School robotics clubs, university labs and small workshops need a four-wheel suspension rover chassis to build on. It carries sensors or a small experiment over lab floors, grass and gravel, and survives a beginner's collisions. They buy it from our catalogue and repair it themselves.

It is sold with motors but without electrics, which are the owner's. We design one complete electrical installation to go inside it, with a stop button within reach and a battery that comes out for charging without tools.

Owners bolt on accessories from a building system that they already have: 6-32 UNC screws, and 12.7 mm holes at 19.05 mm, each ringed by 3.6 mm holes on 19.56 mm and 38.1 mm circles. Wheels must fit the 12 mm hexagon drive of hobby cars.

We are a small mechanical firm with general machining, sheet work, welding, assembly and an electronics bench. Jobbing suppliers do castings, mouldings, rubber, printing, springs, gears, plating and circuit boards.

| Need | Target or limit |
|---|---|
| Volume | 300 a year |
| Size, at any suspension position | 550 long, 500 wide, 280 mm high with aerial |
| Turning circle | 750 mm |
| Mass, ready to run | 4 kg |
| Payload | 1 kg |
| Wheel rise left, with payload | 50 mm |
| Clearance, standing with payload | 40 mm |
| Supply | 12 V |
| Peak torque at each wheel | 2.9 N m, borne by the chassis |
| Slope, with payload | 20 degrees |
| Speed, level ground | 1.8 m/s |
| Running time, level ground | 40 minutes |
| Surroundings | 0 to 40 °C, dust, no rain |
| Repair | wheel, motor or shock changed with hand tools |
| Price aim | 650 euros with motors; moulds paid back in three years |

**Design reasoning**

## What each wheel must carry and push

I allow 3.4 kg for the rover and 1 kg of payload: 4.4 × 9.81 = 43 N, or 10.8 N a wheel. With 5% rolling resistance, a 20 degree slope needs (43 × sin 20° + 2) / 4 × 0.0685 = 0.29 N m at each 137 mm wheel.

## Turning in 750 mm, and keeping tyres flat

| Choice | Alternative | Why it loses |
|---|---|---|
| Steer by driving the two sides at different speeds | Four steered wheels, 30 degrees of lock | Turning circle of at least 1,080 mm on this wheelbase |
| Parallelogram legs | Single swing arms of the same length | 20 mm of sink and 50 mm of rise tilt the tyre by 37 degrees |
| Gearmotor at each wheel | Motors in the spine, with driveshafts | A shaft beside the leg slopes 47 degrees at full droop, past a plain universal joint's usual 45 |
| Spine of two channels | One channel | Its 35.8 mm inside depth can't take the 45 mm driver, and each shock needs a tower |

Side-to-side steering scrubs the tyres. Wheelbase is 343 mm and track 317 mm, so turning on the spot takes 0.73 of each tyre's grip as drive. At a friction of 0.8 that is 0.73 × 0.8 × 10.8 × 0.0685 = 0.43 N m. This, not the slope, sizes the motor.

## The spine

Two 38.1 mm channels, 457.2 mm long with 2.29 mm walls, face each other to form a 38.1 × 76.2 mm box. Both carry the owner's hole pattern on all three faces. Four tapped plates bridge the seams from inside. The ends stay open, and the battery enters at the rear.

## Legs that keep the wheel upright

Each leg has four beams, 117.35 mm between pivots, in two planes 67.5 mm apart. They swing from 47 degrees below level to 8 above, which gives 103 mm of wheel travel. The wheels move outward as they rise, so the rover is widest with its beams level: 425 mm.

A 9.52 × 4.76 mm beam is ample for the spring. At the bump stop the shock presses 32 N across its beam, and the stress at that 3.6 mm hole is about 14 MPa.

A dry-running flanged bush in each beam end turns on an anodised sleeve, with 0.08 mm of play. The lock nut clamps the sleeve, not the beam, so tightening it can't stiffen the leg. The pivots need no oil that would collect dust.

## Springs soft enough for a light rover

The spring's 1.4 mm wire, 15 mm mean diameter and 12 coils give 0.97 N/mm. Standing, it is 9.2 mm shorter than free: 8.9 N in the shock and 3 N of support at the wheel. At the bump stop these are 42 N and 19 N. One kilogram at its middle sinks the spine about 20 mm and leaves 70 mm of the 90 mm bump travel.

A payload over one axle sets the number of coils. Each wheel there then supports 3 + 4.9 = 7.9 N. The wheel gets 0.37 of the shock's force, so the shock carries 7.9 / 0.37 = 21.4 N and is (21.4 - 8.9) / 0.97 = 12.9 mm shorter than unladen. That puts the beams 18 degrees below level and leaves 117.35 × (sin 18° + sin 8°) = 53 mm. Sixteen coils, at 0.72 N/mm, would leave about 44 mm, 6 mm too little.

An oil damper sits inside the spring. Its 3 mm rod displaces 0.28 ml over 39 mm, so a rubber bladder folds back to make room. Rubber bumpers end the stroke both ways.

## Wheel drive

A bought 12 V planetary gearmotor gives 316 rpm, 0.44 N m rated and 2.9 N m stalled. Its rated torque just covers the scrub of a turn on the spot, without rolling resistance.

Two ball bearings, 5.5 mm apart, carry the wheel. Its middle is 36.2 mm beyond the front one, which takes 10.8 × 41.7 / 5.5 = 82 N at rest. The 6 mm shaft sees about 15 MPa at its shoulder. An adapter joins its flat to the 12 mm hexagon.

The tyre's wall is only 1 mm thick, so a 5 mm foam arch supports it from the rim. A 2.5 mm hole lets the wheel breathe.

## Power inside the spine

- **Battery:** an 11.1 V, 5 Ah pack slides in as a cartridge and plugs itself into the driver. Two sprung arms hold it, and a finger ring draws it out.
- **Driver:** the board stands on edge in a closed case. Each motor has its own bridge and 5 A resettable fuse. Four motors starting draw 4 × 20 = 80 A; the pack gives 100 A peak, and its plug takes 90 A.
- **Stop:** a latching button on top opens the main switch for all four motors.
- **Leads:** two 1.5 mm² leads leave each motor through its cap, hang in a slack loop and enter the spine by a grommet. Ties hold the rear leads to the walls. Motor, button and service leads end in keyed plugs.

## Materials and processes at 300 a year

The price aim settles most of this table. Moulds are reserved for pieces needed 1,200 times a year or more, and flat pieces share one cutting process.

| Pieces | Material | Process and its demands |
|---|---|---|
| Channels | Aluminium 6063-T6 | Sawn extrusion, drilled on three faces; one piece used twice |
| Beams; motor, joining and screw plates | Aluminium 6061-T6 | Laser-cut flat, then drilled or tapped in jigs |
| Pivot blocks, shock mounts | Aluminium 6061-T6 | Milled from flat bar, from above and one side; one block serves 16 places |
| Wheel adapter; shock body, cap and collar | Aluminium 6061-T6 | Turned |
| Pivot sleeves | Aluminium 7075-T6 | Turned, anodised for wear |
| Rod; piston; guide | Stainless 303; acetal; brass | Turned; rod ground for its seals |
| Rims; motor caps | ABS; TPE | Injection moulded, with draft |
| Shock eyes, spring seats | PA6 | Injection moulded, with draft |
| Tyres; bladders; inserts | Natural rubber; NBR; foam | Pressed |
| Shock bumpers; springs | NBR; spring steel | Cut from tube; coiled |
| Driver case, battery case and nose | PA12 | Sintered, so no moulds for 300 of each |
| Driver board | FR4 | Four layers, coated |

Gearmotors, bushes, screws, connectors, battery, button and receiver are bought.

## Building it and getting back in

1. Set the pivot screws in their blocks and press bushes into the beams.
2. Build the legs on the lower channel. Tighten the lock nuts before the gearmotors go on, while a key still reaches the pivot screws.
3. Fit the driver, leads and joining plates, then close the upper channel.
4. Add the filled shocks, the wheels and the battery.

A wheel comes off with one screw and a shock with two. With wheel, adapter, motor cap and the two push-on leads off, four screws free a motor.

## Check against the brief

The preload collars stay where the model that follows shows them, with or without a payload. Before release, the wheel rise is to be measured with 1 kg over one axle.

| Target | Verdict |
|---|---|
| Volume | Met by the processes chosen |
| Size | Met: 480 × 425 × 243 mm, at the widest and highest positions |
| Turning circle | Met: 641 mm with beams level |
| Mass | Met by estimate: 3.04 + 0.35 = 3.4 kg |
| Payload, wheel rise | Met with 1 kg at the spine's middle: about 70 mm. Not shown over one axle: a spring 10% soft turns 53 mm into about 48, so its rate must be held within 5% or a coil taken out |
| Clearance | Met: about 48 mm, under the motor caps |
| Supply | Met: 12 V motors on a nominal 11.1 V pack |
| Peak torque | To be tested. The motor gives 2.9 N m at 12 V, but 2.7 on the nominal pack. A jammed wheel loads the upper pair of beams and the lower pair sideways with 2.9 / 0.0269 = 108 N each, and the ground's push of 2.9 / 0.0685 = 42 N brings the lower pair to 129 N. This also bends their pivots; the stress in beams and pivot screws must be calculated first |
| Collisions | Not shown. A full pack's 12.6 V gives about 2.35 m/s, so 4.4 × 2.35² / 2 = 12 J can land on one wheel; what its beams, pivots and shaft bear is to be worked out before release, then tried |
| Slope | Met: 0.29 of 0.44 N m |
| Speed | Met at the pack's nominal 11.1 V: about 2.1 m/s. Missed on a nearly empty pack, below about 9.7 V; the brief's supply is 12 V, so this calls for charging, not for a change |
| Running time | To be tested; about an hour estimated |
| Surroundings | To be tested. The bladder should allow for warm oil to about 59 °C; the open spine suits dry use only |
| Stop, battery removal | Met: a latching button on top; the cartridge pulls out by its ring |
| Accessory holes, hexagon | Met: 12.7 mm holes at 19.05 mm, with both circles of 3.6 mm holes; 12 mm hexagon on the adapter |
| Repair | Met with hand tools: one screw for a wheel, two for a shock, six for a motor |
| Price | Not costed, nor is the moulds' payback over 900 rovers; both need suppliers' quotes. Flat parts, repeated blocks, bought motors and sintered cases serve it |

I accept these weak spots:

- An unladen wheel can drop only 13 mm before its shock is fully out.
- At the bump stops the spine is 33 mm above the ground.
- Changing the driver board means freeing four shocks and lifting off the upper channel.

One more point stays open. Turning on the spot on a grippy floor exceeds the motors' rated torque: 0.43 + 0.04 = 0.47 N m against 0.44. Their maker must say how long they bear it, or a gearbox 7 to 12% slower must go in.

design.py (build123d, millimetres) builds the pieces and their assembly, and ends with product, the parts list, where each made piece names the folder of its shop programs. Its other words: bodies: what moves as one, the first standing still; joins: how the copies of a body hold; joints: a tree, each at 0 in the pose drawn; stops: copies that meet at the end of a range; loops: pins that close a linkage; couples: gears, screws, belts and cables; rolls: how it runs on the floor; springs: their two ends; cables: drawn only; order: each copy with the way it comes from, and how far; show: about six seconds of the product at work; along: threaded on before the wire is fixed; in_place: wound, tied or threaded where it sits; carries: the load of its use; yearly: how many are made in a year; spec: the ratings, loads, sizes and flows of such a product; drives: what moves each axis; tools: tool points with their payload; unit: two parts of one bought reducer or screw. Part 1 of 2:

FILE: design.py
"""Four-wheel-drive rover chassis: a perforated box spine on four sprung parallelogram legs."""

import math

from build123d import *


UP = (Align.CENTER, Align.CENTER, Align.MIN)
DOWN = (Align.CENTER, Align.CENTER, Align.MAX)
DRAFT = 1
LEAD_IN = 0.3

# Screws of the building system: 6-32 UNC socket cap screws and thin 5/16 inch lock nuts
SCREW_D, SCREW_PITCH, SCREW_CLEAR, SCREW_TAP_DRILL = 3.5, 0.794, 3.6, 2.7
HEAD_D, HEAD_H, KEY_AF, COUNTERBORE_D = 5.7, 3.5, 2.78, 6
NUT_AF, NUT_H = 7.9, 3.5
PLATE_SCREW_L, MOUNT_SCREW_L, BLOCK_SCREW_L, PIVOT_SCREW_L, SHOCK_SCREW_L = 6.35, 9.5, 11.1, 22.2, 25.4

# Channel, with the 0.770 inch and 1.5 inch hub patterns round every large hole
CHANNEL_L, CHANNEL_W, CHANNEL_WALL, CHANNEL_CORNER, FLANGE_EDGE = 457.2, 38.1, 2.29, 0.8, 0.4
HUB_PITCH, HUB_D, HUB_COUNT = 19.05, 12.7, 23
SMALL_PATTERN, LARGE_PATTERN = 19.56, 38.1
SMALL_STEP = SMALL_PATTERN / 2 * math.sin(math.radians(45))
LARGE_STEP = LARGE_PATTERN / 2 * math.sin(math.radians(45))
SLOT_STRETCH = SMALL_PATTERN - HUB_PITCH  # neighbouring patterns overlap on the centre line
SIDE_X = CHANNEL_W / 2
INSIDE_X = SIDE_X - CHANNEL_WALL

# Flat pieces
PLATE_T, PLATE_CORNER = 4, 3
BEAM_W, BEAM_T, BEAM_PITCH, BEAM_HOLES = 9.52, 4.76, 9.779, 13
BEAM_SPAN = (BEAM_HOLES - 1) * BEAM_PITCH
JOINING_L, JOINING_W, JOINING_WINDOW = 35, 21, 14
SEAM_STEP = CHANNEL_W / 2 - LARGE_STEP
SCREW_PLATE_W = 8
MOTOR_PLATE_L, MOTOR_PLATE_W = 62, 38.1

# Pivot block and shock mount
BLOCK_T, BLOCK_L, BLOCK_H, BLOCK_BAR_L, BLOCK_FLOOR = 8, 36, 12, 22, 5
PIVOT_H, EAR_R = 6, 4
RUN_OUT = 1.6  # relief for the unfinished threads under a pivot screw's head
MOUNT_W, MOUNT_H, MOUNT_FOOT, MOUNT_FLOOR = 10, 5, 14, 1.5
EYE_H, EYE_RISE = 10.5, 14.5

# Pivot: the lock nut clamps a sleeve's flange to the block, and a dry-running bush in the beam turns on the sleeve
BUSH_BORE, BUSH_D, BUSH_L, BUSH_FLANGE_D, BUSH_FLANGE_T, BUSH_PRESS = 5.04, 6, 6, 10, 0.5, 0.04  # its bore as pressed in
END_PLAY = 0.1  # each side
SLEEVE_D, SLEEVE_FLANGE_D, SLEEVE_FLANGE_T, SLEEVE_TAPER = 4.96, 8, 0.8, 0.1
SLEEVE_L = BUSH_L + 2 * END_PLAY
SLEEVE_STACK = SLEEVE_FLANGE_T + SLEEVE_L
SPACER_D, SPACER_L = 8, 6
GROMMET_D, GROMMET_BORE, GROMMET_FLANGE = 20, 8, 3.5
GROMMET_BARB, GROMMET_NOSE = 0.8, 1.5

# Tyre: nine pitches of ten knobs
TYRE_D, TYRE_W, TYRE_WALL, TYRE_PITCHES = 137, 57, 1, 9
CROWN_R, CROWN_CURVE, SHOULDER_CURVE = 64.8, 80, 6
WIDEST_R, SIDEWALL_Z, RIB_R, RIB_Z = 46, 27.6, 33, 26.2
KNOB_H, KNOB_ROOT, KNOB_DIMPLE, KNOB_WAIST, KNOB_CORNER, CROWN_SEAM = 3.7, 1.2, 2.6, 0.08, 0.6, 0.4
KNOB_SCALES, DIMPLE_SCALES = (0.9, 1.15), (0.62, 0.3)  # of the outline at top and foot: draft for the mould
SHOULDER_FILLET, GLUE_GROOVE_R, GLUE_GROOVE_W, GLUE_GROOVE_L = 7, 29.6, 1.2, 2.2
CENTRE_ROW, SIDE_ROW = 6.5, 18
SQUARE_KNOB = [(-4.7, -4.5), (4.7, -4.5), (4.7, 4.5), (-4.7, 4.5)]
STAR_KNOB = [(0, -5.5), (5.2, -1.5), (3.6, 4.5), (-3.6, 4.5), (-5.2, -1.5)]
BAR_KNOB = [(-3.2, -5), (3.2, -5), (3.2, 5), (-3.2, 5)]
WEDGE_KNOB = [(-2, -5.5), (2, -5.5), (4.8, 5), (-4.8, 5)]
LUG_W, LUG_R, LUG_TOP = 5.5, 61, (64, 22)

# Rim: 2.2 inch bead seats, 12 mm hexagon drive
BEAD_R, BEAD_W, RIM_W, LIP_R, LIP_T, RIM_WALL = 28, 5, 54, 30.5, 1.8, 1.6
BEAD_Z = RIM_W / 2 - LIP_T
INNER_LIP_R, INNER_LIP_T, WELL_R, WELL_Z, FLANK_TAPER = 29.6, 1.6, 25.2, 9.5, 0.15
FOAM_WALL, FOAM_CORNER, FOAM_BORE = 5, 3, 55  # stretched over the barrel
FOAM_FOOT_Z = BEAD_Z - BEAD_W - INNER_LIP_T - FOAM_WALL
RIM_VENT_D, RIM_VENT_Z = 2.5, -5.5  # lets the tyre breathe
DISC_T, RIM_HOLES, RIM_HOLE_D, RIM_HOLE_R = 2.4, 9, 7.8, 17
BOSS_R, BOSS_BORE_R, BOSS_H = 9.5, 6.5, 5
HEX_AF, HEX_L, SOCKET_R, SOCKET_PLAY = 12, 6, 8.8, 0.2
RIM_RIB_T, RIM_RIB_H = 1.3, 5
WHEEL_SCREW_D, WHEEL_SCREW_PITCH, WHEEL_SCREW_L, WHEEL_SCREW_CLEAR = 4, 0.7, 12, 4.3
ADAPTER_D, ADAPTER_L, ADAPTER_BORE_L, SET_SCREW_AT, SET_SCREW_L = 14.5, 29, 18, 9, 5
ADAPTER_HEX_L, ADAPTER_NOSE, REAMER_ROOM = HEX_L + 0.5, 1.25, 0.6

# Gearmotor, from the gearbox face: 20 mm pilot, four M3 on a 26 mm circle, 6 mm shaft with a flat
GEARBOX_D, GEARBOX_L, PILOT_D, PILOT_L, PILOT_HOLE = 32, 28, 20, 2.5, 20.4
FACE_PCD, FACE_SCREW_D, FACE_SCREW_PITCH, FACE_SCREW_L, FACE_SCREW_CLEAR, FACE_THREAD_L = 26, 3, 0.5, 8, 3.4, 7
SHAFT_D, SHAFT_FLAT, SHAFT_L, SHOULDER_L = 6, 2.5, 22, 5.5
BEARING_BORE, BEARING_D, BEARING_W, BEARING_Z = 8, 16, 5, (-3, -8.5)
MODULE, SUN_TEETH, RING_TEETH, PLANETS, GEAR_W, CARRIER_T, GEAR_GAP = 0.5, 11, 46, 3, 4.5, 2.5, 0.3
STAGE_RATIO = 1 + RING_TEETH / SUN_TEETH
STAGE_L = CARRIER_T + GEAR_W + 2 * GEAR_GAP
RING_Z = -9.5
CAN_D, CAN_L, CAN_WALL, VENT_L, VENT_W = 37, 52, 1.3, 12, 2.5
CAN_END = -GEARBOX_L - CAN_L
CAN_NECK_D, CAN_NECK_L, CAN_SEAM, CAN_DIMPLE_D, CAN_DIMPLE_AT = 36, 7, 0.5, 2.5, 20  # the flux ring begins behind the neck
ROTOR_SHAFT_D, ARMATURE_D, ARMATURE_L, ARMATURE_Z, ARMATURE_POLES = 3.17, 24, 26, -37, 5
COMMUTATOR_D, COMMUTATOR_L, BRUSH_CAP_T, MOTOR_BOSS_D, MOTOR_BOSS_L = 8, 7, 2.5, 10, 2.5
TAG_R, TAG_T, TAG_W, TAG_L = 13, 0.6, 4.8, 5.5
CAP_L, CAP_CORNER, CAP_HOLE, CAP_END = 29, 7, 6, -94
CAP_WALL, CAP_GRIP = 2.4, 1  # stretched so far, it holds 30 N on the leads

# Stance
DROOP = 38.5  # degrees below level
AXLE_Z = TYRE_D / 2
LOWER_Z = AXLE_Z + BEAM_SPAN * math.sin(math.radians(DROOP))  # middle of the lower channel
UPPER_Z = LOWER_Z + CHANNEL_W
SEAM_Z = (LOWER_Z + UPPER_Z) / 2
LEG_Y, JOINING_Y, MOUNT_Y = 9 * HUB_PITCH, 5 * HUB_PITCH, 6 * HUB_PITCH + SMALL_STEP
BLOCK_Y = HUB_PITCH + SMALL_STEP  # this and the next three are from the middle of the leg
BLOCK_FACE = BLOCK_Y + BLOCK_T / 2
BEAM_FACE = BLOCK_FACE + SLEEVE_FLANGE_T + END_PLAY + BUSH_FLANGE_T
BEAM_Y = BEAM_FACE + BEAM_T / 2
PIVOT_X = SIDE_X + PIVOT_H
BEAM_WAY = Vector(math.cos(math.radians(DROOP)), 0, -math.sin(math.radians(DROOP)))
FOOT_X = PIVOT_X + BEAM_SPAN * BEAM_WAY.X
FACE_X = FOOT_X + PIVOT_H
WHEEL_X = FACE_X + SHOULDER_L + ADAPTER_L + DISC_T / 2
SHOCK_HOLE = 7
SHOCK_Y = LEG_Y - BEAM_FACE - BEAM_T - SPACER_L - SLEEVE_L / 2
EAR_T = 2 * (SHOCK_Y - SLEEVE_L / 2 - MOUNT_Y)
TOP_EYE = Vector(SIDE_X + EYE_H, SHOCK_Y, UPPER_Z + EYE_RISE)
LOW_EYE = Vector(PIVOT_X, SHOCK_Y, LOWER_Z - LARGE_STEP) + BEAM_WAY * SHOCK_HOLE * BEAM_PITCH
SHOCK_L, SHOCK_WAY = (LOW_EYE - TOP_EYE).length, (LOW_EYE - TOP_EYE).normalized()

# Shock; places along it count from the top eye
# It is filled with 350 cSt silicone oil and bled; the bladder, vented through the top eye, folds back for the rod and for the oil's growth when warm
STROKE, SAG = 39, 4.4
BUMPER_BORE, BUMPER_D, BUMPER_L = 2.9, 8, 3  # rubber at both ends of the stroke
EYE_D, EYE_W, EYE_HUB_D, EYE_HUB_W, EYE_BORE = 9, 4.4, 7.4, 5.9, 5.2
SHOCK_CAP_AF, SHOCK_CAP_D, SHOCK_CAP_L, SHOCK_CAP_AT, SHOCK_CAP_LIP, SHOCK_CAP_HOLE = 15, 16, 7.7, 6.3, 1, 10.2
BODY_THREAD_D, BODY_PITCH, BODY_THREAD_L, CAP_RELIEF_D, CAP_RELIEF_W = 13, 0.75, 13, 13.1, 2
EYE_FLANGE_D, EYE_FLANGE_T, BLADDER_T = 12, 1.2, 0.8
BLADDER_DEPTH, BLADDER_DISH, BLADDER_CORNER, BLADDER_PLAY, BLADDER_TAPER = 6.6, 1.8, 1.3, 0.1, 0.1  # its floor is dished for the rod's tip and nut
AIR_POCKET_D, EYE_VENT_D, EYE_VENT_AT = 8.4, 1.2, 5.5
BLADDER_AT = SHOCK_CAP_AT + SHOCK_CAP_LIP + EYE_FLANGE_T
BODY_AT = BLADDER_AT + 0.7  # the cap squeezes the bladder's rim
BODY_D, BODY_L, NOSE_D, NOSE_L = 11.8, 58.2, 9, 6
BODY_BORE, BORE_L, BORE_END_D, BORE_END_L = 10, 50.8, 9.8, 0.6
ROD_D, ROD_PITCH, ROD_THREAD_L, ROD_CLEAR = 3, 0.5, 6.5, 3.2
O_RING_CORD, SEAL_BORE, SEAL_ROOM, GUIDE_L, GUIDE_PRESS, GUIDE_BORE = 1.5, 5.5, 3.8, 2.8, 0.04, 3.05
PISTON_D, PISTON_T, PISTON_EDGE, PISTON_BORE, PORT_D, PORT_R = 9.85, 2, 0.3, 3.1, 1, 3.7
PISTON_NUT_AF, PISTON_NUT_H, ROD_TIP = 5.5, 1.5, 2.3  # the nut takes the rebound's blow
CLIP_GROOVE_D, CLIP_D, CLIP_T, GROOVE_W = 2.3, 6, 0.6, 0.65
PISTON_AT = BODY_AT + BORE_L - SAG - BUMPER_L - CLIP_T - PISTON_T
ROD_AT = PISTON_AT - ROD_TIP
CLIP_GROOVE_AT = ROD_TIP + PISTON_T + CLIP_T - GROOVE_W  # this and the next are from the rod's tip
TIP_THREAD_L = ROD_TIP + 2 * ROD_PITCH
SEAT_AT = BODY_AT + BODY_L + STROKE - SAG + BUMPER_L
SEAT_D, SEAT_T, SEAT_BOSS_D, SEAT_BOSS_H, SEAT_FLOOR, SEAT_L, SKIRT_D = 16.4, 1.5, 13.4, 2.2, 1.8, 6, 9.4
SHANK_D, SHANK_PILOT_L, SHANK_THREAD_L = 6, 9, 7.3
SHANK_L = SHOCK_L - SEAT_AT - SEAT_FLOOR
ROD_L = SEAT_AT + SEAT_FLOOR + ROD_THREAD_L - ROD_AT
COLLAR_D, COLLAR_T, COLLAR_AT = 16.4, 3, 14.4
SPRING_D, SPRING_WIRE, SPRING_COILS, SPRING_FREE = 16.4, 1.4, 12, 99  # one pitch throughout
SPRING_AT = COLLAR_AT + COLLAR_T  # 0.97 N/mm: 9 N here carries the spine, 42 N at the bump stop 8 kg
SPRING_L = SEAT_AT + SEAT_BOSS_H - SPRING_AT

# The kit is sold without electrics; this is an owner's installation inside the spine
FLOOR_Z = LOWER_Z - INSIDE_X  # heights that end in _H count from here
XT30, XT90 = (10.2, 5.2, 11, 5, 7), (20.9, 10.3, 20, 10.9, 12)  # keyed connectors: length, width, socket depth, pin pitch, plug's grip
XH2, XH6 = (7.4, 6.1, 11.5, 2.5, 2.8), (17.4, 6.1, 11.5, 2.5, 2.8)
XT30_PINS, XT90_PINS, XH_PINS, XT30_HOLE, XT90_HOLE = 13.15, 24.65, 7.65, 1.9, 3.8  # the pins lie so far behind the mouths
SOCKET_WALL, PLUG_PRESS, GLUE_GAP = 0.7, 0.04, 0.1
PRINT_WALL, PRINT_PLAY = 1, 0.25

# Battery cartridge: it slides in at the spine's rear end and plugs itself into the driver
BATTERY_W, BATTERY_H, BATTERY_L, PAD_T, PAD_ROOM = 22.2, 25, 216, 2, 1.4
PACK_H = BATTERY_H + 2 * (PRINT_PLAY + PRINT_WALL)
TAIL_W, TAIL_T, RING_BORE, RING_WALL, RING_T = 33, 2.5, 19, 2.5, 7
RING_RISE = (PACK_H + RING_BORE) / 2 + PRINT_WALL
ARM_T, ARM_ROOT, BARB, WING_FROM, WING_L, WING_H = 1.8, 1.5, 0.7, 24, 14, 5.4
NOSE_W, NOSE_H, NOSE_CORNER, NOSE_EDGE, NOSE_TAPER_L, SPIGOT_L = 15, 25.5, 2, 1.2, 3, 3
PACK_L = TAIL_T + PAD_ROOM + BATTERY_L + SPIGOT_L
PACK_Y = CHANNEL_L / 2 - PACK_L
MATE_Y = -14

# Driver: the board stands on edge in a closed case. Its X runs along the spine from the battery's socket, its Y up from the floor
CASE_L, CASE_H, CASE_CORNER, UNDER_BOARD, OVER_BOARD, LEDGE = 152, 45, 3, 3, 10.9, 1.5
BOARD_T, BOARD_INSET, BOARD_HOLE, PILLAR_D = 1.6, 1.5, 2.5, 5.2
BOARD_X = -BOARD_T - XT90[1] / 2
BOARD_HOLES = [(-5, 29), (-71.25, 40), (-147, 5), (-147, 40)]
CASE_SCREW, FOOT_SCREW = (2.2, 13, 4.2, 1.8), (2.9, 9.5, 5.5, 2.4)  # thread, length, head's diameter and height
FEET = [(LARGE_STEP, LARGE_STEP - HUB_PITCH), (-LARGE_STEP, -HUB_PITCH - LARGE_STEP), (-LARGE_STEP, -6 * HUB_PITCH - LARGE_STEP)]  # this and the pegs: holes of the floor
PEGS = [(-SMALL_STEP, -HUB_PITCH - SMALL_STEP), (-SMALL_STEP, -8 * HUB_PITCH + SMALL_STEP)]
FOOT_D, FOOT_H, PEG_D, PEG_L, GUIDE_ARCH_L, GUIDE_ARCH_T = 6, 9, 3.3, 2, 14, 1.5
BRIDGE_AT, BRIDGE_PITCH = -61, 20.5
MOTOR_SOCKET_AT = {corner: BRIDGE_AT - i * BRIDGE_PITCH for i, corner in enumerate(("rear left", "rear right", "front right", "front left"))}
BUTTON_SOCKET_AT, SERVICE_SOCKET_AT = -13, -27
RECEIVER, RECEIVER_H = (11, 11, 5), 36
AERIAL_Y, AERIAL_D, AERIAL_BORE, AERIAL_L, AERIAL_GRIP = -8 * HUB_PITCH, 3, 1.6, 60, 6

# Stop button on the top face, service socket in the right wall, and the leads
BUTTON_Y, BUTTON_D, BUTTON_PITCH, BUTTON_L, BUTTON_HEAD_D, BUTTON_HEAD_H, BUTTON_NUT_H, BUTTON_TAG_L = 11 * HUB_PITCH, 12, 0.75, 18, 15, 1.5, 2.5, 4
PORT_Y, GX_D, GX_PITCH, GX_BORE, GX_FRONT, GX_BACK, GX_FLANGE_D, GX_FLANGE_T, GX_NUT_H = 2 * HUB_PITCH, 12, 1, 9.6, 9.5, 6.5, 15, 2, 2
GX_PIN_D, GX_PIN_R, GX_CUP_L = 0.9, 2.7, 3.5
FLAG, FLAG_BARREL_L, FLAG_Z = (2.4, 6.2, 6.5), 4.5, CAN_END - 4
MOTOR_LEAD_D, BATTERY_LEAD_D, BUTTON_LEAD_D, SERVICE_LEAD_D, COAX_D = 2.2, 4.5, 1.2, 3, 1.1
TIE_W, TIE_T, TIE_HEAD, WALL_TIE_YS = 2.5, 1, 4.5, (6 * HUB_PITCH + SMALL_STEP, 3 * HUB_PITCH - SMALL_STEP)
LEAD_H, RISER_X, RISER_H = 14.3, 13.9, 24.5  # the motor leads climb beside the wall, clear of the cartridge's way
TIED_H, LANE_X, LANE_H = 18.5, 9, 64
LOOP_IN, LOOP_OUT, LOOP_DROP = 16, 26, 20  # the loop from cap to grommet stays slack when the leg hangs on its bumper


def lean(height):
    """How far a drafted wall leans over that height."""
    return height * math.tan(math.radians(DRAFT))


def section(points, plane=Plane.XZ):
    """A face through (radius, height) corners, to be revolved."""
    with BuildSketch(plane) as sketch:
        with BuildLine():
            Polyline(*points, close=True)
        make_face()
    return sketch.sketch


def ring_section(bore, outside, low, high, edge=LEAD_IN):
    """The section of a ring whose four edges are broken."""
    a, b = bore / 2, outside / 2
    return section([(a + edge, low), (b - edge, low), (b, low + edge), (b, high - edge), (b - edge, high), (a + edge, high), (a, high - edge), (a, low + edge)])


# ---------------------------------------------------------------- spine

def hub_stations():
    return [(i - (HUB_COUNT - 1) / 2) * HUB_PITCH for i in range(HUB_COUNT)]


def slot_stations():
    return [(i - HUB_COUNT / 2) * HUB_PITCH for i in range(HUB_COUNT + 1)]


def hub_pattern():
    """The round screw holes about one large hole, as (along, across)."""
    square = [(-1, -1), (-1, 1), (1, 1), (1, -1)]
    return [(a * step, b * step) for step in (SMALL_STEP, LARGE_STEP) for a, b in square] + [(0, -SMALL_PATTERN / 2), (0, SMALL_PATTERN / 2)]


def make_channel():
    """Along X, web down, open toward +Z. The 0.2 edge breaks at hub holes and ends aren't drawn"""
    with BuildSketch() as holes:
        with Locations([(x, 0) for x in hub_stations()]):
            Circle(HUB_D / 2)
            with Locations(hub_pattern()):
                Circle(SCREW_CLEAR / 2)
        with Locations([(x, 0) for x in slot_stations()]):
            SlotCenterToCenter(SLOT_STRETCH, SCREW_CLEAR)
    with BuildPart() as channel:
        with BuildSketch(Plane.YZ) as profile:
            Rectangle(CHANNEL_W, CHANNEL_W)
            fillet(profile.vertices().group_by(Axis.Y)[0], CHANNEL_CORNER)
            with Locations((0, CHANNEL_WALL)):
                RectangleRounded(2 * INSIDE_X, CHANNEL_W, CHANNEL_CORNER / 2, mode=Mode.SUBTRACT)
            chamfer(profile.vertices().group_by(Axis.Y)[-1], FLANGE_EDGE)
        extrude(amount=CHANNEL_L / 2, both=True)
        extrude(holes.sketch, amount=-CHANNEL_W, mode=Mode.SUBTRACT)
        extrude(Plane.XZ.offset(-CHANNEL_W) * holes.sketch, amount=2 * CHANNEL_W, mode=Mode.SUBTRACT)
    return channel.part


JOINING_HOLES = [(a * LARGE_STEP, b * SEAM_STEP) for b in (-1, 1) for a in (-1, 1)]
BLOCK_HOLES = [(-SMALL_STEP, 0), (SMALL_STEP, 0)]
MOTOR_PLATE_HOLES = [(a * BLOCK_Y, b * SMALL_STEP) for a in (-1, 1) for b in (-1, 1)]
FACE_HOLES = [tuple(spot.position)[:2] for spot in PolarLocations(FACE_PCD / 2, 4, start_angle=45)]


def make_joining_plate():
    with BuildPart() as plate:
        with BuildSketch():
            RectangleRounded(JOINING_L, JOINING_W, PLATE_CORNER)
            Circle(JOINING_WINDOW / 2, mode=Mode.SUBTRACT)
        extrude(amount=PLATE_T)
        with Locations(JOINING_HOLES):
            Hole(SCREW_D / 2)
    return plate.part


def make_screw_plate():
    with BuildPart() as plate:
        with BuildSketch():
            SlotCenterToCenter(2 * SMALL_STEP, SCREW_PLATE_W)
        extrude(amount=PLATE_T)
        with Locations(BLOCK_HOLES):
            Hole(SCREW_D / 2)
    return plate.part


def make_pivot_block():
    """Stands on z = 0; a tapped ear at each end takes a pivot screw from -Y."""
    with BuildPart() as block:
        with BuildSketch(Plane.XZ) as profile:
            Rectangle(BLOCK_L, PIVOT_H + EAR_R, align=(Align.CENTER, Align.MIN))
            fillet(profile.vertices().group_by(Axis.Y)[-1], EAR_R)
            Rectangle(BLOCK_BAR_L, BLOCK_H, align=(Align.CENTER, Align.MIN))
            with Locations((-LARGE_STEP, PIVOT_H), (LARGE_STEP, PIVOT_H)):
                Circle(SCREW_D / 2, mode=Mode.SUBTRACT)
        extrude(amount=BLOCK_T / 2, both=True)
        with Locations(Plane.XY.offset(BLOCK_H)), Locations(BLOCK_HOLES):
            CounterBoreHole(SCREW_CLEAR / 2, COUNTERBORE_D / 2, BLOCK_H - BLOCK_FLOOR)
        with Locations(Plane.XZ.offset(BLOCK_T / 2)), Locations((-LARGE_STEP, PIVOT_H), (LARGE_STEP, PIVOT_H)):
            Hole(SCREW_CLEAR / 2, RUN_OUT)
    return block.part


def make_shock_mount():
    """Stands on z = 0, with its tapped ear at the +X end."""
    with BuildPart() as mount:
        with BuildSketch():
            with Locations((-MOUNT_FOOT, 0)):
                Rectangle(MOUNT_FOOT + EYE_RISE + EAR_R, MOUNT_W, align=(Align.MIN, Align.CENTER))
        extrude(amount=MOUNT_H)
        with BuildSketch(Plane.XZ):
            with Locations((EYE_RISE, EYE_H)):
                Circle(EAR_R)
                Rectangle(2 * EAR_R, EYE_H, align=(Align.CENTER, Align.MAX))
                Circle(SCREW_D / 2, mode=Mode.SUBTRACT)
        extrude(amount=EAR_T / 2, both=True)
        with Locations(Plane.XY.offset(MOUNT_H)), Locations(BLOCK_HOLES):
            CounterBoreHole(SCREW_CLEAR / 2, COUNTERBORE_D / 2, MOUNT_H - MOUNT_FLOOR)
    return mount.part


def make_grommet():
    """Pushes into a 1/2 inch hole; the wall's outer face is z = 0."""
    with BuildPart() as grommet:
        Cylinder(GROMMET_D / 2, GROMMET_FLANGE, align=UP)
        fillet(grommet.edges().filter_by(GeomType.CIRCLE), 0.4 * GROMMET_FLANGE)
        Cylinder(HUB_D / 2, CHANNEL_WALL, align=DOWN)
        with Locations((0, 0, -CHANNEL_WALL)):
            Cone(HUB_D / 2 - GROMMET_BARB, HUB_D / 2 + GROMMET_BARB, GROMMET_NOSE, align=DOWN)
        Hole(GROMMET_BORE / 2)
    return grommet.part


# ---------------------------------------------------------------- leg

def make_beam():
    """From its first hole along +X; the end holes are reamed for the bushes, which enter from +Z."""
    with BuildPart() as beam:
        with BuildSketch():
            with Locations((BEAM_SPAN / 2, 0)):
                SlotCenterToCenter(BEAM_SPAN, BEAM_W)
        extrude(amount=BEAM_T / 2, both=True)
        with Locations([(i * BEAM_PITCH, 0) for i in range(1, BEAM_HOLES - 1)]):
            Hole(SCREW_CLEAR / 2)
        with Locations((0, 0, BEAM_T / 2), (BEAM_SPAN, 0, BEAM_T / 2)):
            CounterSinkHole(BUSH_D / 2, BUSH_D / 2 + LEAD_IN, counter_sink_angle=90)
    return beam.part


def make_motor_plate():
    with BuildPart() as plate:
        with BuildSketch():
            RectangleRounded(MOTOR_PLATE_L, MOTOR_PLATE_W, PLATE_CORNER)
            Circle(PILOT_HOLE / 2, mode=Mode.SUBTRACT)
        extrude(amount=PLATE_T)
        with Locations(FACE_HOLES):
            Hole(FACE_SCREW_CLEAR / 2)
        with Locations(MOTOR_PLATE_HOLES):
            Hole(SCREW_D / 2)
    return plate.part


def make_pivot_sleeve():
    """Stands on its flange."""
    with BuildPart() as sleeve:
        Cylinder(SLEEVE_D / 2, SLEEVE_STACK, align=UP)
        chamfer(sleeve.edges().sort_by(Axis.Z)[-1], SLEEVE_TAPER, LEAD_IN, reference=sleeve.faces().sort_by(Axis.Z)[-1])
        Cylinder(SLEEVE_FLANGE_D / 2, SLEEVE_FLANGE_T, align=UP)
        Hole(SCREW_CLEAR / 2)
    return sleeve.part


def make_pivot_bush():
    """The beam's face is z = 0."""
    with BuildPart() as bush:
        Cylinder((BUSH_D + BUSH_PRESS) / 2, BUSH_L - BUSH_FLANGE_T, align=DOWN)
        chamfer(bush.edges().sort_by(Axis.Z)[0], SLEEVE_TAPER, LEAD_IN, reference=bush.faces().sort_by(Axis.Z)[0])
        Cylinder(BUSH_FLANGE_D / 2, BUSH_FLANGE_T, align=UP)
        with Locations((0, 0, BUSH_FLANGE_T)):
            CounterSinkHole(BUSH_BORE / 2, BUSH_BORE / 2 + LEAD_IN, counter_sink_angle=90)
    return bush.part


def make_hexagon(bore, across_flats, height):
    with BuildPart() as hexagon:
        with BuildSketch():
            RegularPolygon(across_flats / 2, 6, major_radius=False)
        extrude(amount=height)
        Hole(bore / 2)
    return hexagon.part


def make_tube(bore, outside, length):
    with BuildPart() as tube:
        Cylinder(outside / 2, length, align=UP)
        Hole(bore / 2)
    return tube.part


def make_cap_screw(length, d=SCREW_D, head_d=HEAD_D, head_h=HEAD_H, key=KEY_AF):
    with BuildPart() as screw:
        Cylinder(head_d / 2, head_h, align=UP)
        Cylinder(d / 2, length, align=DOWN)
        ends = screw.edges().filter_by(GeomType.CIRCLE).sort_by(Axis.Z)
        chamfer([ends[0], ends[-1]], 0.1 * d)
        with BuildSketch(Plane.XY.offset(head_h)):
            RegularPolygon(key / 2, 6, major_radius=False)
        extrude(amount=-0.55 * head_h, mode=Mode.SUBTRACT)
    return screw.part


def make_lock_nut():
    with BuildPart() as nut:
        with BuildSketch():
            RegularPolygon(NUT_AF / 2, 6, major_radius=False)
        extrude(amount=0.6 * NUT_H)
        Cylinder(0.47 * NUT_AF, NUT_H, align=UP)
        fillet(nut.edges().sort_by(Axis.Z)[-1], 0.25 * NUT_H)
        Hole(SCREW_D / 2)
    return nut.part


# ---------------------------------------------------------------- gearmotor, bought whole; gears at their pitch circles and planets in one with their carriers

def make_gearbox_housing():
    """Front bearing housing, ring gear and motor adapter."""
    ring_end = RING_Z - 2 * STAGE_L - GEAR_GAP
    with BuildPart() as housing:
        revolve(section([
            (BEARING_D / 2, PILOT_L), (PILOT_D / 2 - LEAD_IN, PILOT_L), (PILOT_D / 2, PILOT_L - LEAD_IN), (PILOT_D / 2, 0), (GEARBOX_D / 2, 0),
            (GEARBOX_D / 2, -GEARBOX_L), (MOTOR_BOSS_D / 2, -GEARBOX_L), (MOTOR_BOSS_D / 2, ring_end), (MODULE * RING_TEETH / 2, ring_end),
            (MODULE * RING_TEETH / 2, RING_Z), (BEARING_D / 2, RING_Z)]), Axis.Z)
        for seam in (RING_Z, ring_end):
            with Locations((0, 0, seam)):
                Torus(GEARBOX_D / 2, LEAD_IN, mode=Mode.SUBTRACT)
        with Locations(FACE_HOLES):
            Cylinder(FACE_SCREW_D / 2, FACE_THREAD_L, align=DOWN, mode=Mode.SUBTRACT)
    return housing.part


def make_planet_stage():
    """A carrier plate under z = 0, with three planets on its pins."""
    orbit, planet_r = MODULE * (RING_TEETH + SUN_TEETH) / 4, MODULE * (RING_TEETH - SUN_TEETH) / 4
    with BuildPart() as stage:
        with Locations((0, 0, -GEAR_GAP)):
            Cylinder(MODULE * RING_TEETH / 2 - 1, CARRIER_T, align=DOWN)
            with PolarLocations(orbit, PLANETS):
                Cylinder(planet_r / 3, STAGE_L - GEAR_GAP, align=DOWN)
        with Locations((0, 0, -STAGE_L)), PolarLocations(orbit, PLANETS):
            Cylinder(planet_r - 0.1, GEAR_W, align=UP)
    return stage.part


def make_output_carrier():
    with BuildPart() as carrier:
        with Locations((0, 0, RING_Z)):
            add(make_planet_stage())
        with Locations((0, 0, RING_Z - GEAR_GAP)):
            Cylinder(BEARING_BORE / 2, SHOULDER_L - RING_Z + GEAR_GAP, align=UP)
        Cylinder(SHAFT_D / 2, SHAFT_L, align=UP)
        chamfer(carrier.edges().sort_by(Axis.Z)[-1], LEAD_IN)
        with Locations((SHAFT_FLAT, 0, SHOULDER_L + 2)):
            Box(SHAFT_D, SHAFT_D, SHAFT_L, align=(Align.MIN, Align.CENTER, Align.MIN), mode=Mode.SUBTRACT)
    return carrier.part


def make_first_carrier():
    with BuildPart() as carrier:
        with Locations((0, 0, RING_Z - STAGE_L)):
            add(make_planet_stage())
        with Locations((0, 0, RING_Z - STAGE_L - GEAR_GAP)):
            Cylinder(MODULE * SUN_TEETH / 2, GEAR_W + GEAR_GAP, align=UP)  # second sun
    return carrier.part


def make_motor_rotor():
    with BuildPart() as rotor:
        with Locations((0, 0, ARMATURE_Z)):
            Cylinder(ARMATURE_D / 2, ARMATURE_L, align=DOWN)
            with PolarLocations(ARMATURE_D / 2, ARMATURE_POLES):
                Box(4, 2, ARMATURE_L, align=DOWN, mode=Mode.SUBTRACT)
        with Locations((0, 0, ARMATURE_Z), (0, 0, ARMATURE_Z - ARMATURE_L)):
            Torus(ARMATURE_D / 4, ARMATURE_D / 6 - 0.5)  # winding heads
        with Locations((0, 0, CAN_END + BRUSH_CAP_T + 1)):
            Cylinder(COMMUTATOR_D / 2, COMMUTATOR_L, align=UP)
        with Locations((0, 0, CAN_END - MOTOR_BOSS_L)):
            Cylinder(ROTOR_SHAFT_D / 2, RING_Z - 2 * STAGE_L - CAN_END + MOTOR_BOSS_L, align=UP)
        with Locations((0, 0, RING_Z - 2 * STAGE_L)):
            Cylinder(MODULE * SUN_TEETH / 2, GEAR_W, align=UP)  # pinion
    return rotor.part


def make_motor_can():
    with BuildPart() as can:
        with Locations((0, 0, -GEARBOX_L)):
            Cylinder(CAN_NECK_D / 2, CAN_L, align=DOWN)
            fillet(can.edges().sort_by(Axis.Z)[-1], 1.5 * CAN_WALL)
            Cylinder(MOTOR_BOSS_D / 2, MOTOR_BOSS_L, align=UP)  # front bush
        with BuildSketch(Plane.XY.offset(CAN_END)):  # flux ring, with its seam
            Circle(CAN_D / 2)
            with Locations((0, -CAN_D / 2)):
                Rectangle(CAN_SEAM, CAN_D - CAN_NECK_D, mode=Mode.SUBTRACT)
        extrude(amount=CAN_L - CAN_NECK_L)
        with Locations((0, 0, -GEARBOX_L - CAN_DIMPLE_AT)), PolarLocations(CAN_D / 2 + CAN_DIMPLE_D / 2, 2):
            Sphere(CAN_DIMPLE_D / 2 + CAN_SEAM, mode=Mode.SUBTRACT)
        with Locations((0, 0, CAN_END)):
            Cylinder(CAN_D / 2 - CAN_WALL, CAN_L - CAN_WALL, align=UP, mode=Mode.SUBTRACT)
        Hole(ROTOR_SHAFT_D / 2 + 0.02, 2 * CAN_L)
        with BuildSketch(Plane.YZ):
            with Locations((0, -GEARBOX_L - 2 * VENT_W)):
                SlotOverall(VENT_L, VENT_W)
        extrude(amount=CAN_D, both=True, mode=Mode.SUBTRACT)
    return can.part


def make_motor_magnet():
    with BuildPart() as magnet:
        revolve(ring_section(ARMATURE_D + 1, CAN_D - 2 * CAN_WALL, ARMATURE_Z - ARMATURE_L - 4, ARMATURE_Z + 2), Axis.Z, 135)
    return magnet.part


def make_brush_cap():
    with BuildPart() as cap:
        with Locations((0, 0, CAN_END)):
            Cylinder(CAN_D / 2 - CAN_WALL, BRUSH_CAP_T, align=UP)
            Cylinder(MOTOR_BOSS_D / 2, MOTOR_BOSS_L, align=DOWN)  # rear bush
            with PolarLocations(TAG_R, 2):
                Box(TAG_T, TAG_W, TAG_L, align=DOWN)  # tags
        with Locations((0, 0, CAN_END + BRUSH_CAP_T)), PolarLocations(COMMUTATOR_D / 2 + 0.05, 2):
            Box(9, 4, COMMUTATOR_L - 1, align=(Align.MIN, Align.CENTER, Align.MIN))  # brushes
        Hole(ROTOR_SHAFT_D / 2 + 0.02, 2 * CAN_L)
    return cap.part


def make_motor_cap():
    """Closed end on z = 0; it stretches over the can."""
    middle, flare = CAN_D / 2 - CAP_GRIP + CAP_WALL, lean(CAP_L) / 2
    with BuildPart() as cap:
        Cone(middle - flare / 2, middle + flare / 2, CAP_L, align=UP)
        fillet(cap.edges().sort_by(Axis.Z)[0], CAP_CORNER)
        offset(amount=-CAP_WALL, openings=cap.faces().sort_by(Axis.Z)[-1])
        Hole(CAP_HOLE / 2)
    return cap.part


# ---------------------------------------------------------------- wheel

def make_wheel_adapter():
    with BuildPart() as adapter:
        Cylinder(ADAPTER_D / 2, ADAPTER_L - ADAPTER_HEX_L, align=UP)
        with BuildSketch():
            RegularPolygon(HEX_AF / 2, 6, major_radius=False)
        extrude(amount=ADAPTER_L)
        bore, floor = SHAFT_D / 2, ADAPTER_BORE_L + REAMER_ROOM
        revolve(section([
            (bore + LEAD_IN, 0), (ADAPTER_D / 2 - LEAD_IN, 0), (ADAPTER_D / 2, LEAD_IN), (ADAPTER_D / 2, ADAPTER_L - ADAPTER_NOSE), (HEX_AF / 2, ADAPTER_L),
            (WHEEL_SCREW_D / 2, ADAPTER_L), (WHEEL_SCREW_D / 2, floor), (bore - 0.1, floor), (bore - 0.1, ADAPTER_BORE_L),
            (bore, ADAPTER_BORE_L), (bore, LEAD_IN)]), Axis.Z, mode=Mode.INTERSECT)
        with BuildSketch(Plane.YZ):
            with Locations((0, SET_SCREW_AT)):
                Circle(WHEEL_SCREW_D / 2)
        extrude(amount=ADAPTER_D, mode=Mode.SUBTRACT)
    return adapter.part


def make_set_screw():
    with BuildPart() as screw:
        Cylinder(WHEEL_SCREW_D / 2, SET_SCREW_L, align=DOWN)
        chamfer(screw.edges().sort_by(Axis.Z)[0], 0.45)
        with BuildSketch():
            RegularPolygon(1, 6, major_radius=False)
        extrude(amount=-2, mode=Mode.SUBTRACT)
    return screw.part


def make_pan_screw(d, length, head_d, head_h):
    with BuildPart() as screw:
        Cylinder(head_d / 2, head_h, align=UP)
        fillet(screw.edges().sort_by(Axis.Z)[-1], 0.55 * head_h)
        Cylinder(d / 2, length, align=DOWN)
        chamfer(screw.edges().sort_by(Axis.Z)[0], 0.12 * d)
        with Locations((0, 0, head_h)), PolarLocations(0, 2, angular_range=180):
            Box(d, d / 4, 0.6 * head_h, align=DOWN, mode=Mode.SUBTRACT)
    return screw.part


def rim_outside():
    """The barrel's outside, from the well out to the lip."""
    groove = BEAD_Z - BEAD_W
    return [(WELL_R, WELL_Z), (BEAD_R - 0.3, WELL_Z + 2.5), (BEAD_R - 0.3, groove - INNER_LIP_T), (INNER_LIP_R, groove - INNER_LIP_T + FLANK_TAPER),
            (INNER_LIP_R, groove - FLANK_TAPER), (BEAD_R, groove), (BEAD_R, BEAD_Z), (LIP_R, BEAD_Z + FLANK_TAPER), (LIP_R, RIM_W / 2)]


def make_rim_vent():
    with BuildPart() as vent:
        with BuildSketch(Plane.YZ.offset(WELL_R - RIM_WALL - 0.5)):
            with Locations((0, RIM_VENT_Z)):
                Circle(RIM_VENT_D / 2)
        extrude(amount=RIM_WALL + 1)
    return vent.part


def make_rim(vented=True):
    """Dished side toward +Z."""
    mouth, step, well, disc = BEAD_R - RIM_WALL, WELL_Z + 3.3, WELL_R - RIM_WALL, DISC_T / 2
    half = [*rim_outside(), (mouth + 0.6, RIM_W / 2), (mouth, RIM_W / 2 - 0.6), (mouth - lean(RIM_W / 2 - step), step), (well, step - 2.5), (well - lean(WELL_Z), disc), (0, disc)]
    with BuildPart() as rim:
        revolve(section(half + [(r, -z) for r, z in reversed(half)]), Axis.Z)
        revolve(section([(BOSS_BORE_R - 0.5, disc), (BOSS_BORE_R, disc + BOSS_H), (BOSS_R - 0.5, disc + BOSS_H), (BOSS_R, disc)]), Axis.Z)
        with BuildSketch(Plane.XY.offset(-disc)):
            with PolarLocations((SOCKET_R + well) / 2, RIM_HOLES, start_angle=180 / RIM_HOLES):
                Rectangle(well - SOCKET_R + 1, RIM_RIB_T)
        extrude(amount=-RIM_RIB_H, taper=DRAFT)
        with Locations((0, 0, -disc)):
            Cone(SOCKET_R - lean(HEX_L), SOCKET_R, HEX_L, align=DOWN)
        with BuildSketch(Plane.XY.offset(-disc)):
            RegularPolygon((HEX_AF + SOCKET_PLAY) / 2, 6, major_radius=False)
        extrude(amount=-HEX_L, taper=-DRAFT / 2, mode=Mode.SUBTRACT)
        with PolarLocations(RIM_HOLE_R, RIM_HOLES):
            Hole(RIM_HOLE_D / 2)
        Hole(WHEEL_SCREW_CLEAR / 2)
        if vented:
            add(make_rim_vent(), mode=Mode.SUBTRACT)
    return rim.part


def crown_at(z):
    """The carcass's radius at z from its middle."""
    return CROWN_R - CROWN_CURVE + math.sqrt(CROWN_CURVE ** 2 - z ** 2)


def carcass_section(inset, corner):
    """All that lies inside the carcass's skin, less inset, down to the beads."""
    root, shoulder = (RIB_R, RIB_Z - 0.8 - inset), (crown_at(RIB_Z) - inset, RIB_Z - inset)
    with BuildSketch(Plane.XZ) as sketch:
        with BuildLine():
            ThreePointArc((shoulder[0], -shoulder[1]), (CROWN_R - inset, 0), shoulder)
            for side in (1, -1):
                ThreePointArc((root[0], side * root[1]), (WIDEST_R, side * (SIDEWALL_Z - inset)), (shoulder[0], side * shoulder[1]))
            Line(root, (root[0], -root[1]))
        make_face()
        fillet(sketch.vertices().group_by(Axis.X)[-1], corner)
    return sketch.sketch


def knob_outline(corners, size):
    with BuildSketch() as outline:
        with BuildLine():
            for a, b in zip(corners, corners[1:] + corners[:1]):
                SagittaArc(Vector(a) * size, Vector(b) * size, KNOB_WAIST * size * math.dist(a, b))
        make_face()
        fillet(outline.vertices(), KNOB_CORNER * size)
    return outline.sketch


def make_knob(corners):
    """Its top is z = 0."""
    with BuildPart() as knob:
        for (top, foot), depth, mode in ((KNOB_SCALES, KNOB_H + KNOB_ROOT, Mode.ADD), (DIMPLE_SCALES, KNOB_DIMPLE, Mode.SUBTRACT)):
            loft([knob_outline(corners, top), Pos(0, 0, -depth) * knob_outline(corners, foot)], ruled=True, mode=mode)
    return knob.part


def make_tread_pitch():
    """Four knobs and a shoulder lug of the +Z half."""
    quarter, slope = 90 / TYRE_PITCHES, math.degrees(math.asin(SIDE_ROW / CROWN_CURVE))
    outward = Plane((0, 0, 0), x_dir=(0, 1, 0), z_dir=(1, 0, 0)).location
    centre = Pos(TYRE_D / 2, 0, CENTRE_ROW) * outward
    side = Pos(crown_at(SIDE_ROW), 0, SIDE_ROW) * Rot(0, -slope, 0) * Pos(KNOB_H, 0, 0) * outward
    with BuildPart() as pitch:
        extrude(section([(WIDEST_R - 1, SIDEWALL_Z - 0.5), (LUG_R, TYRE_W / 2), LUG_TOP, (WIDEST_R, LUG_TOP[1])]), amount=LUG_W / 2, both=True)
        for i, (corners, row) in enumerate([(STAR_KNOB, centre), (BAR_KNOB, side), (SQUARE_KNOB, centre), (WEDGE_KNOB, side)]):
            with Locations(Rot(0, 0, i * quarter) * row):
                add(make_knob(corners))
    return pitch.part


def bead_sections():
    bead = [(BEAD_R, BEAD_Z - BEAD_W), (BEAD_R, BEAD_Z), (LIP_R + 0.2, BEAD_Z), (LIP_R + 0.2, RIB_Z), (RIB_R, RIB_Z),
            (RIB_R + 0.8, RIB_Z - 0.8), (RIB_R + 0.8, RIB_Z - 2.5), (LIP_R - 0.5, BEAD_Z - BEAD_W)]
    return [section([(r, side * z) for r, z in bead]).face() for side in (1, -1)]


def make_tyre():
    """The two halves of the tread are mirrored, and a quarter pitch apart."""
    pitch = make_tread_pitch()
    other_half = Rot(0, 0, 90 / TYRE_PITCHES) * pitch.mirror(Plane.XY)
    with BuildPart() as tyre:
        revolve(carcass_section(0, SHOULDER_CURVE), Axis.Z)
        revolve(section([(CROWN_R - CROWN_SEAM, -2 * CROWN_SEAM), (CROWN_R + CROWN_SEAM, -CROWN_SEAM / 2), (CROWN_R + CROWN_SEAM, CROWN_SEAM / 2), (CROWN_R - CROWN_SEAM, 2 * CROWN_SEAM)]), Axis.Z)
        with PolarLocations(0, TYRE_PITCHES):
            add([pitch, other_half])
        revolve(carcass_section(TYRE_WALL, SHOULDER_FILLET), Axis.Z, mode=Mode.SUBTRACT)
        revolve(bead_sections(), Axis.Z)
        groove = [(-GLUE_GROOVE_W / 2, 0), (GLUE_GROOVE_W / 2, 0), (GLUE_GROOVE_W / 3, GLUE_GROOVE_L), (-GLUE_GROOVE_W / 3, GLUE_GROOVE_L)]
        for side in (1, -1):
            revolve(section([(GLUE_GROOVE_R + r, side * (BEAD_Z - depth)) for r, depth in groove]), Axis.Z, mode=Mode.SUBTRACT)
    return tyre.part


def make_foam_insert():
    """One half of a closed-cell arch that lines tread, shoulders and sidewalls, and stands on the rim's barrel"""
    bore, groove = FOAM_BORE / 2, BEAD_Z - BEAD_W
    foot = section([
        (bore, FOAM_FOOT_Z), (RIB_R, FOAM_FOOT_Z), (RIB_R + FOAM_CORNER, RIB_Z - FOAM_CORNER), (LIP_R - 0.5, RIB_Z - FOAM_CORNER),
        (LIP_R - 0.5, groove - INNER_LIP_T), (bore + 2 * lean(FOAM_WALL), groove - INNER_LIP_T)])
    with BuildPart() as foam:
        revolve(carcass_section(TYRE_WALL, SHOULDER_FILLET), Axis.Z)
        revolve(carcass_section(TYRE_WALL + FOAM_WALL, FOAM_CORNER), Axis.Z, mode=Mode.SUBTRACT)
        split(bisect_by=Plane.XY)
        revolve(foot, Axis.Z)
        revolve(bead_sections(), Axis.Z, mode=Mode.SUBTRACT)
    return foam.part


# ---------------------------------------------------------------- shock; +Z runs from the top eye to the rod end

def eye_section():
    half = [(EYE_D / 2 - lean(EYE_W), EYE_W / 2), (EYE_HUB_D / 2 + 0.3, EYE_W / 2), (EYE_HUB_D / 2, EYE_HUB_W / 2), (0, EYE_HUB_W / 2)]
    return section([(EYE_D / 2, 0), *half, *[(r, -y) for r, y in reversed(half)]], Plane.XY)


def make_air_pocket():
    with BuildPart() as pocket:
        with Locations((0, 0, BLADDER_AT)):
            Sphere(AIR_POCKET_D / 2, arc_size2=0, align=DOWN)
    return pocket.part


def make_top_eye():
    """Its flange is trapped under the cap's lip."""
    stem, lip = SHOCK_CAP_HOLE / 2 - 0.1, SHOCK_CAP_AT + SHOCK_CAP_LIP
    with BuildPart() as eye:
        revolve(eye_section(), Axis.Y)
        revolve(section([(0, EYE_D / 3), (EYE_W / 2 - 0.2, EYE_D / 3), (stem, SHOCK_CAP_AT - 0.3), (stem, lip), (EYE_FLANGE_D / 2, lip), (EYE_FLANGE_D / 2, BLADDER_AT), (0, BLADDER_AT)]), Axis.Z)
        with Locations(Plane.XZ):
            Hole(EYE_BORE / 2)
        add(make_air_pocket(), mode=Mode.SUBTRACT)
        with BuildSketch(Plane.XZ):
            with Locations((0, EYE_VENT_AT)):
                Circle(EYE_VENT_D / 2)
        extrude(amount=EYE_FLANGE_D, mode=Mode.SUBTRACT)
    return eye.part


def make_shock_cap():
    outside, thread, relief = SHOCK_CAP_D / 2, BODY_THREAD_D / 2, SHOCK_CAP_LIP + CAP_RELIEF_W
    with BuildPart() as cap:
        revolve(section([
            (SHOCK_CAP_HOLE / 2, 0), (outside - 2 * LEAD_IN, 0), (outside, 2 * LEAD_IN), (outside, SHOCK_CAP_L - LEAD_IN), (outside - LEAD_IN, SHOCK_CAP_L), (thread, SHOCK_CAP_L),
            (thread, relief), (CAP_RELIEF_D / 2, relief), (CAP_RELIEF_D / 2, SHOCK_CAP_LIP), (SHOCK_CAP_HOLE / 2, SHOCK_CAP_LIP)]), Axis.Z)
        with BuildSketch():
            RegularPolygon(SHOCK_CAP_AF / 2, 6, major_radius=False)
        extrude(amount=SHOCK_CAP_L, mode=Mode.INTERSECT)
    return cap.part


def make_bladder():
    """Seals the body's mouth and keeps the air out of the oil"""
    mouth, middle = BODY_BORE / 2 - BLADDER_PLAY, BLADDER_DEPTH - BLADDER_DISH
    with BuildPart() as bladder:
        revolve(section([(0, 0), (mouth, 0), (mouth - BLADDER_TAPER, BLADDER_DEPTH), (ROD_D / 2, middle), (0, middle)]), Axis.Z)
        fillet(bladder.edges().sort_by(Axis.Z)[-1], BLADDER_CORNER)
        offset(amount=-BLADDER_T, openings=bladder.faces().sort_by(Axis.Z)[0])
        with BuildSketch():  # rim
            Circle(EYE_FLANGE_D / 2)
            Circle(mouth - BLADDER_T / 2, mode=Mode.SUBTRACT)
        extrude(amount=BLADDER_T)
    return bladder.part


def shock_body_outside():
    """From the open end to the nose."""
    thread, tube, nose, step = BODY_THREAD_D / 2, BODY_D / 2, NOSE_D / 2, BODY_L - NOSE_L
    return [(tube + 0.1, 0), (thread, 0.5), (thread, BODY_THREAD_L - 0.6), (tube, BODY_THREAD_L), (tube, step - 0.5), (nose, step + 0.9), (nose, BODY_L - LEAD_IN), (nose - LEAD_IN, BODY_L)]


def make_shock_body():
    seal, floor = BODY_L - GUIDE_L - SEAL_ROOM, BORE_L - BORE_END_L
    with BuildPart() as body:
        revolve(section([
            *shock_body_outside(), (SEAL_BORE / 2 + LEAD_IN, BODY_L), (SEAL_BORE / 2, BODY_L - LEAD_IN), (SEAL_BORE / 2, seal), (ROD_CLEAR / 2, seal),
            (ROD_CLEAR / 2, BORE_L), (BORE_END_D / 2, BORE_L), (BORE_END_D / 2, floor), (BODY_BORE / 2, floor), (BODY_BORE / 2, 0.2), (BODY_BORE / 2 + 0.2, 0)]), Axis.Z)
    return body.part


def make_preload_collar():
    with BuildPart() as collar:
        Cylinder(COLLAR_D / 2, COLLAR_T, align=UP)
        chamfer(collar.edges().filter_by(GeomType.CIRCLE), LEAD_IN)
        Hole(BODY_THREAD_D / 2)
    return collar.part


def make_rod_guide():
    with BuildPart() as guide:
        Cylinder((SEAL_BORE + GUIDE_PRESS) / 2, GUIDE_L, align=UP)
        chamfer(guide.edges().sort_by(Axis.Z)[0], LEAD_IN)
        Hole(GUIDE_BORE / 2)
    return guide.part

def make_shock_rod():
    with BuildPart() as rod:
        Cylinder(ROD_D / 2, ROD_L, align=UP)
        chamfer(rod.edges().filter_by(GeomType.CIRCLE), LEAD_IN)
        with Locations((0, 0, CLIP_GROOVE_AT)):
            add(make_tube(CLIP_GROOVE_D, 2 * ROD_D, GROOVE_W), mode=Mode.SUBTRACT)
    return rod.part


def make_piston():
    with BuildPart() as piston:
        Cylinder(PISTON_D / 2, PISTON_T, align=UP)
        chamfer(piston.edges().sort_by(Axis.Z)[-1], PISTON_EDGE)
        Hole(PISTON_BORE / 2)
        with PolarLocations(PORT_R, 2):
            Hole(PORT_D / 2)
    return piston.part


def make_e_clip():
    with BuildPart() as clip:
        Cylinder(CLIP_D / 2, CLIP_T, align=UP)
        Hole(CLIP_GROOVE_D / 2)
        Box(CLIP_D, 0.84 * CLIP_GROOVE_D, CLIP_T, align=(Align.MIN, Align.CENTER, Align.MIN), mode=Mode.SUBTRACT)
    return clip.part


def make_o_ring():
    with BuildPart() as ring:
        Torus((ROD_D + O_RING_CORD) / 2, O_RING_CORD / 2)
    return ring.part


def make_shock_bumper():
    return make_tube(BUMPER_BORE, BUMPER_D, BUMPER_L)


def make_shock_spring():
    return make_tube(SPRING_D - 2 * SPRING_WIRE, SPRING_D, SPRING_L)


def make_spring_seat():
    """Slotted, to slip over the rod; the rod end's shank keeps it there."""
    socket, back = SHANK_D / 2 + 0.1, SEAT_BOSS_H + SEAT_T
    with BuildPart() as seat:
        revolve(section([
            (ROD_CLEAR / 2, 0), (SEAT_BOSS_D / 2 - LEAD_IN, 0), (SEAT_BOSS_D / 2, SEAT_BOSS_H), (SEAT_D / 2, SEAT_BOSS_H), (SEAT_D / 2 - 0.1, back),
            (SKIRT_D / 2 + 0.5, back), (SKIRT_D / 2 - 0.5, SEAT_L), (socket + 0.1, SEAT_L), (socket, SEAT_FLOOR), (ROD_CLEAR / 2, SEAT_FLOOR)]), Axis.Z)
        with BuildSketch():
            Rectangle(SEAT_D, ROD_D, align=(Align.MIN, Align.CENTER))
        extrude(amount=SEAT_L, taper=-DRAFT / 2, mode=Mode.SUBTRACT)
    return seat.part


def make_rod_end():
    with BuildPart() as end:
        revolve(eye_section(), Axis.Y)
        revolve(section([(0, -SHANK_L), (SHANK_D / 2, -SHANK_L), (SHANK_D / 2, -EYE_D / 2 - 1), (EYE_W / 2 - 0.2, -EYE_D / 3), (0, -EYE_D / 3)]), Axis.Z)
        with Locations(Plane.XZ):
            Hole(EYE_BORE / 2)
        with Locations((0, 0, -SHANK_L)):
            Cylinder(ROD_D / 2, SHANK_THREAD_L, align=UP, mode=Mode.SUBTRACT)
            Cylinder((ROD_D - ROD_PITCH) / 2, SHANK_PILOT_L, align=UP, mode=Mode.SUBTRACT)
    return end.part


# ---------------------------------------------------------------- electrics

def d_outline(grow=0):
    """The battery's section, flat below and round above, about its middle."""
    width, height = BATTERY_W + 2 * grow, BATTERY_H + 2 * grow
    with BuildSketch() as outline:
        with Locations((0, (height - width) / 2)):
            Circle(width / 2)
            Rectangle(width, height - width / 2, align=(Align.CENTER, Align.MAX))
        fillet(outline.vertices().group_by(Axis.Y)[0], 1 + grow)
    return outline.sketch


def make_battery():
    with BuildPart() as battery:
        extrude(d_outline(), amount=BATTERY_L)
    return battery.part


def make_battery_pad():
    with BuildPart() as pad:
        Cylinder(BATTERY_W / 2 - 1, PAD_T, align=UP)
    return pad.part


def make_battery_case():
    """From the tail along +Z. Two sprung arms drop into the spine's last hub holes, and two wings slide under the screw plates."""
    barb_at = Vector(INSIDE_X, INSIDE_X - PACK_H / 2, CHANNEL_L / 2 - hub_stations()[-1])
    barb_r = HUB_D / 2 - PRINT_PLAY / 2
    with BuildPart() as case:
        extrude(d_outline(PRINT_PLAY + PRINT_WALL), amount=PACK_L)
        extrude(Pos(0, 0, TAIL_T) * d_outline(PRINT_PLAY), amount=PACK_L, mode=Mode.SUBTRACT)
        with BuildSketch():
            RectangleRounded(TAIL_W, PACK_H, PLATE_CORNER)
        extrude(amount=TAIL_T)
        with BuildSketch():  # finger ring: it stands on the case, sheltered in the spine's end
            with Locations((0, RING_RISE)):
                Rectangle(RING_BORE + 2 * RING_WALL, RING_RISE, align=(Align.CENTER, Align.MAX))
                Circle(RING_BORE / 2 + RING_WALL)
                Circle(RING_BORE / 2, mode=Mode.SUBTRACT)
            add(d_outline(PRINT_PLAY), mode=Mode.SUBTRACT)
        extrude(amount=RING_T)
        with BuildSketch(Plane.XY.offset(WING_FROM)):
            with Locations((0, -PACK_H / 2)):
                Rectangle(TAIL_W, WING_H, align=(Align.CENTER, Align.MIN))
            chamfer(vertices().group_by(Axis.Y)[0], 1)
            add(d_outline(PRINT_PLAY), mode=Mode.SUBTRACT)
        extrude(amount=WING_L)
        chamfer(case.faces().filter_by(Plane.XY).filter_by_position(Axis.Z, WING_FROM + 1, PACK_L - 1).edges().filter_by(Axis.X).group_by(Axis.Y)[-1], 1.5)
        for side in (1, -1):
            face = Plane((side * TAIL_W / 2, barb_at.Y, barb_at.Z), x_dir=(0, 0, 1), z_dir=(side, 0, 0))
            with BuildSketch(face):
                with Locations((-barb_at.Z, 0)):
                    Rectangle(barb_at.Z + HUB_D / 2, HUB_D, align=(Align.MIN, Align.CENTER))
            extrude(amount=-ARM_T)
            fillet(case.edges(Select.NEW).filter_by(Axis.Y).filter_by_position(Axis.X, ARM_T - TAIL_W / 2, TAIL_W / 2 - ARM_T), ARM_ROOT)
            with BuildSketch(face):
                Circle(barb_r)
            extrude(amount=barb_at.X - TAIL_W / 2 + BARB, taper=40)
    return case.part


def make_battery_nose():
    """From the case's mouth along +Z; the pack's plug is potted in it."""
    with BuildSketch() as tip:
        RectangleRounded(NOSE_W, NOSE_H, NOSE_CORNER)
    with BuildPart() as nose:
        extrude(tip.sketch, amount=PACK_Y - MATE_Y - PRINT_WALL)
        chamfer(nose.edges().group_by(Axis.Z)[-1], NOSE_EDGE)
        extrude(d_outline(PRINT_PLAY + PRINT_WALL), amount=NOSE_TAPER_L, taper=20)
        extrude(d_outline(PRINT_PLAY - GLUE_GAP), amount=-SPIGOT_L)
        extrude(Rot(0, 0, -90) * keyed_outline(XT90[0] + 2 * GLUE_GAP, XT90[1] + 2 * GLUE_GAP), amount=PACK_L, both=True, mode=Mode.SUBTRACT)
    return nose.part


def case_outline(inset=0):
    with BuildSketch() as outline:
        with Locations((-CASE_L / 2, CASE_H / 2)):
            RectangleRounded(CASE_L - 2 * inset, CASE_H - 2 * inset, max(CASE_CORNER - inset, 0.5))
    return outline.sketch


def on_floor(holes):
    """Holes of the channel's floor, as upright planes of the driver."""
    return [Plane((y - MATE_Y, 0, x - BOARD_X), x_dir=(1, 0, 0), z_dir=(0, 1, 0)) for x, y in holes]


def make_driver_board():
    with BuildPart() as board:
        extrude(case_outline(BOARD_INSET), amount=BOARD_T)
        with Locations(BOARD_HOLES):
            Hole(BOARD_HOLE / 2)
        with Locations([(x, CASE_H - XT30_PINS) for x in MOTOR_SOCKET_AT.values()]), GridLocations(XT30[3], 0, 2, 1):
            Hole(XT30_HOLE / 2)
        with Locations((-XT90_PINS, PACK_H / 2)), GridLocations(0, XT90[3], 1, 2):
            Hole(XT90_HOLE / 2)
    return board.part
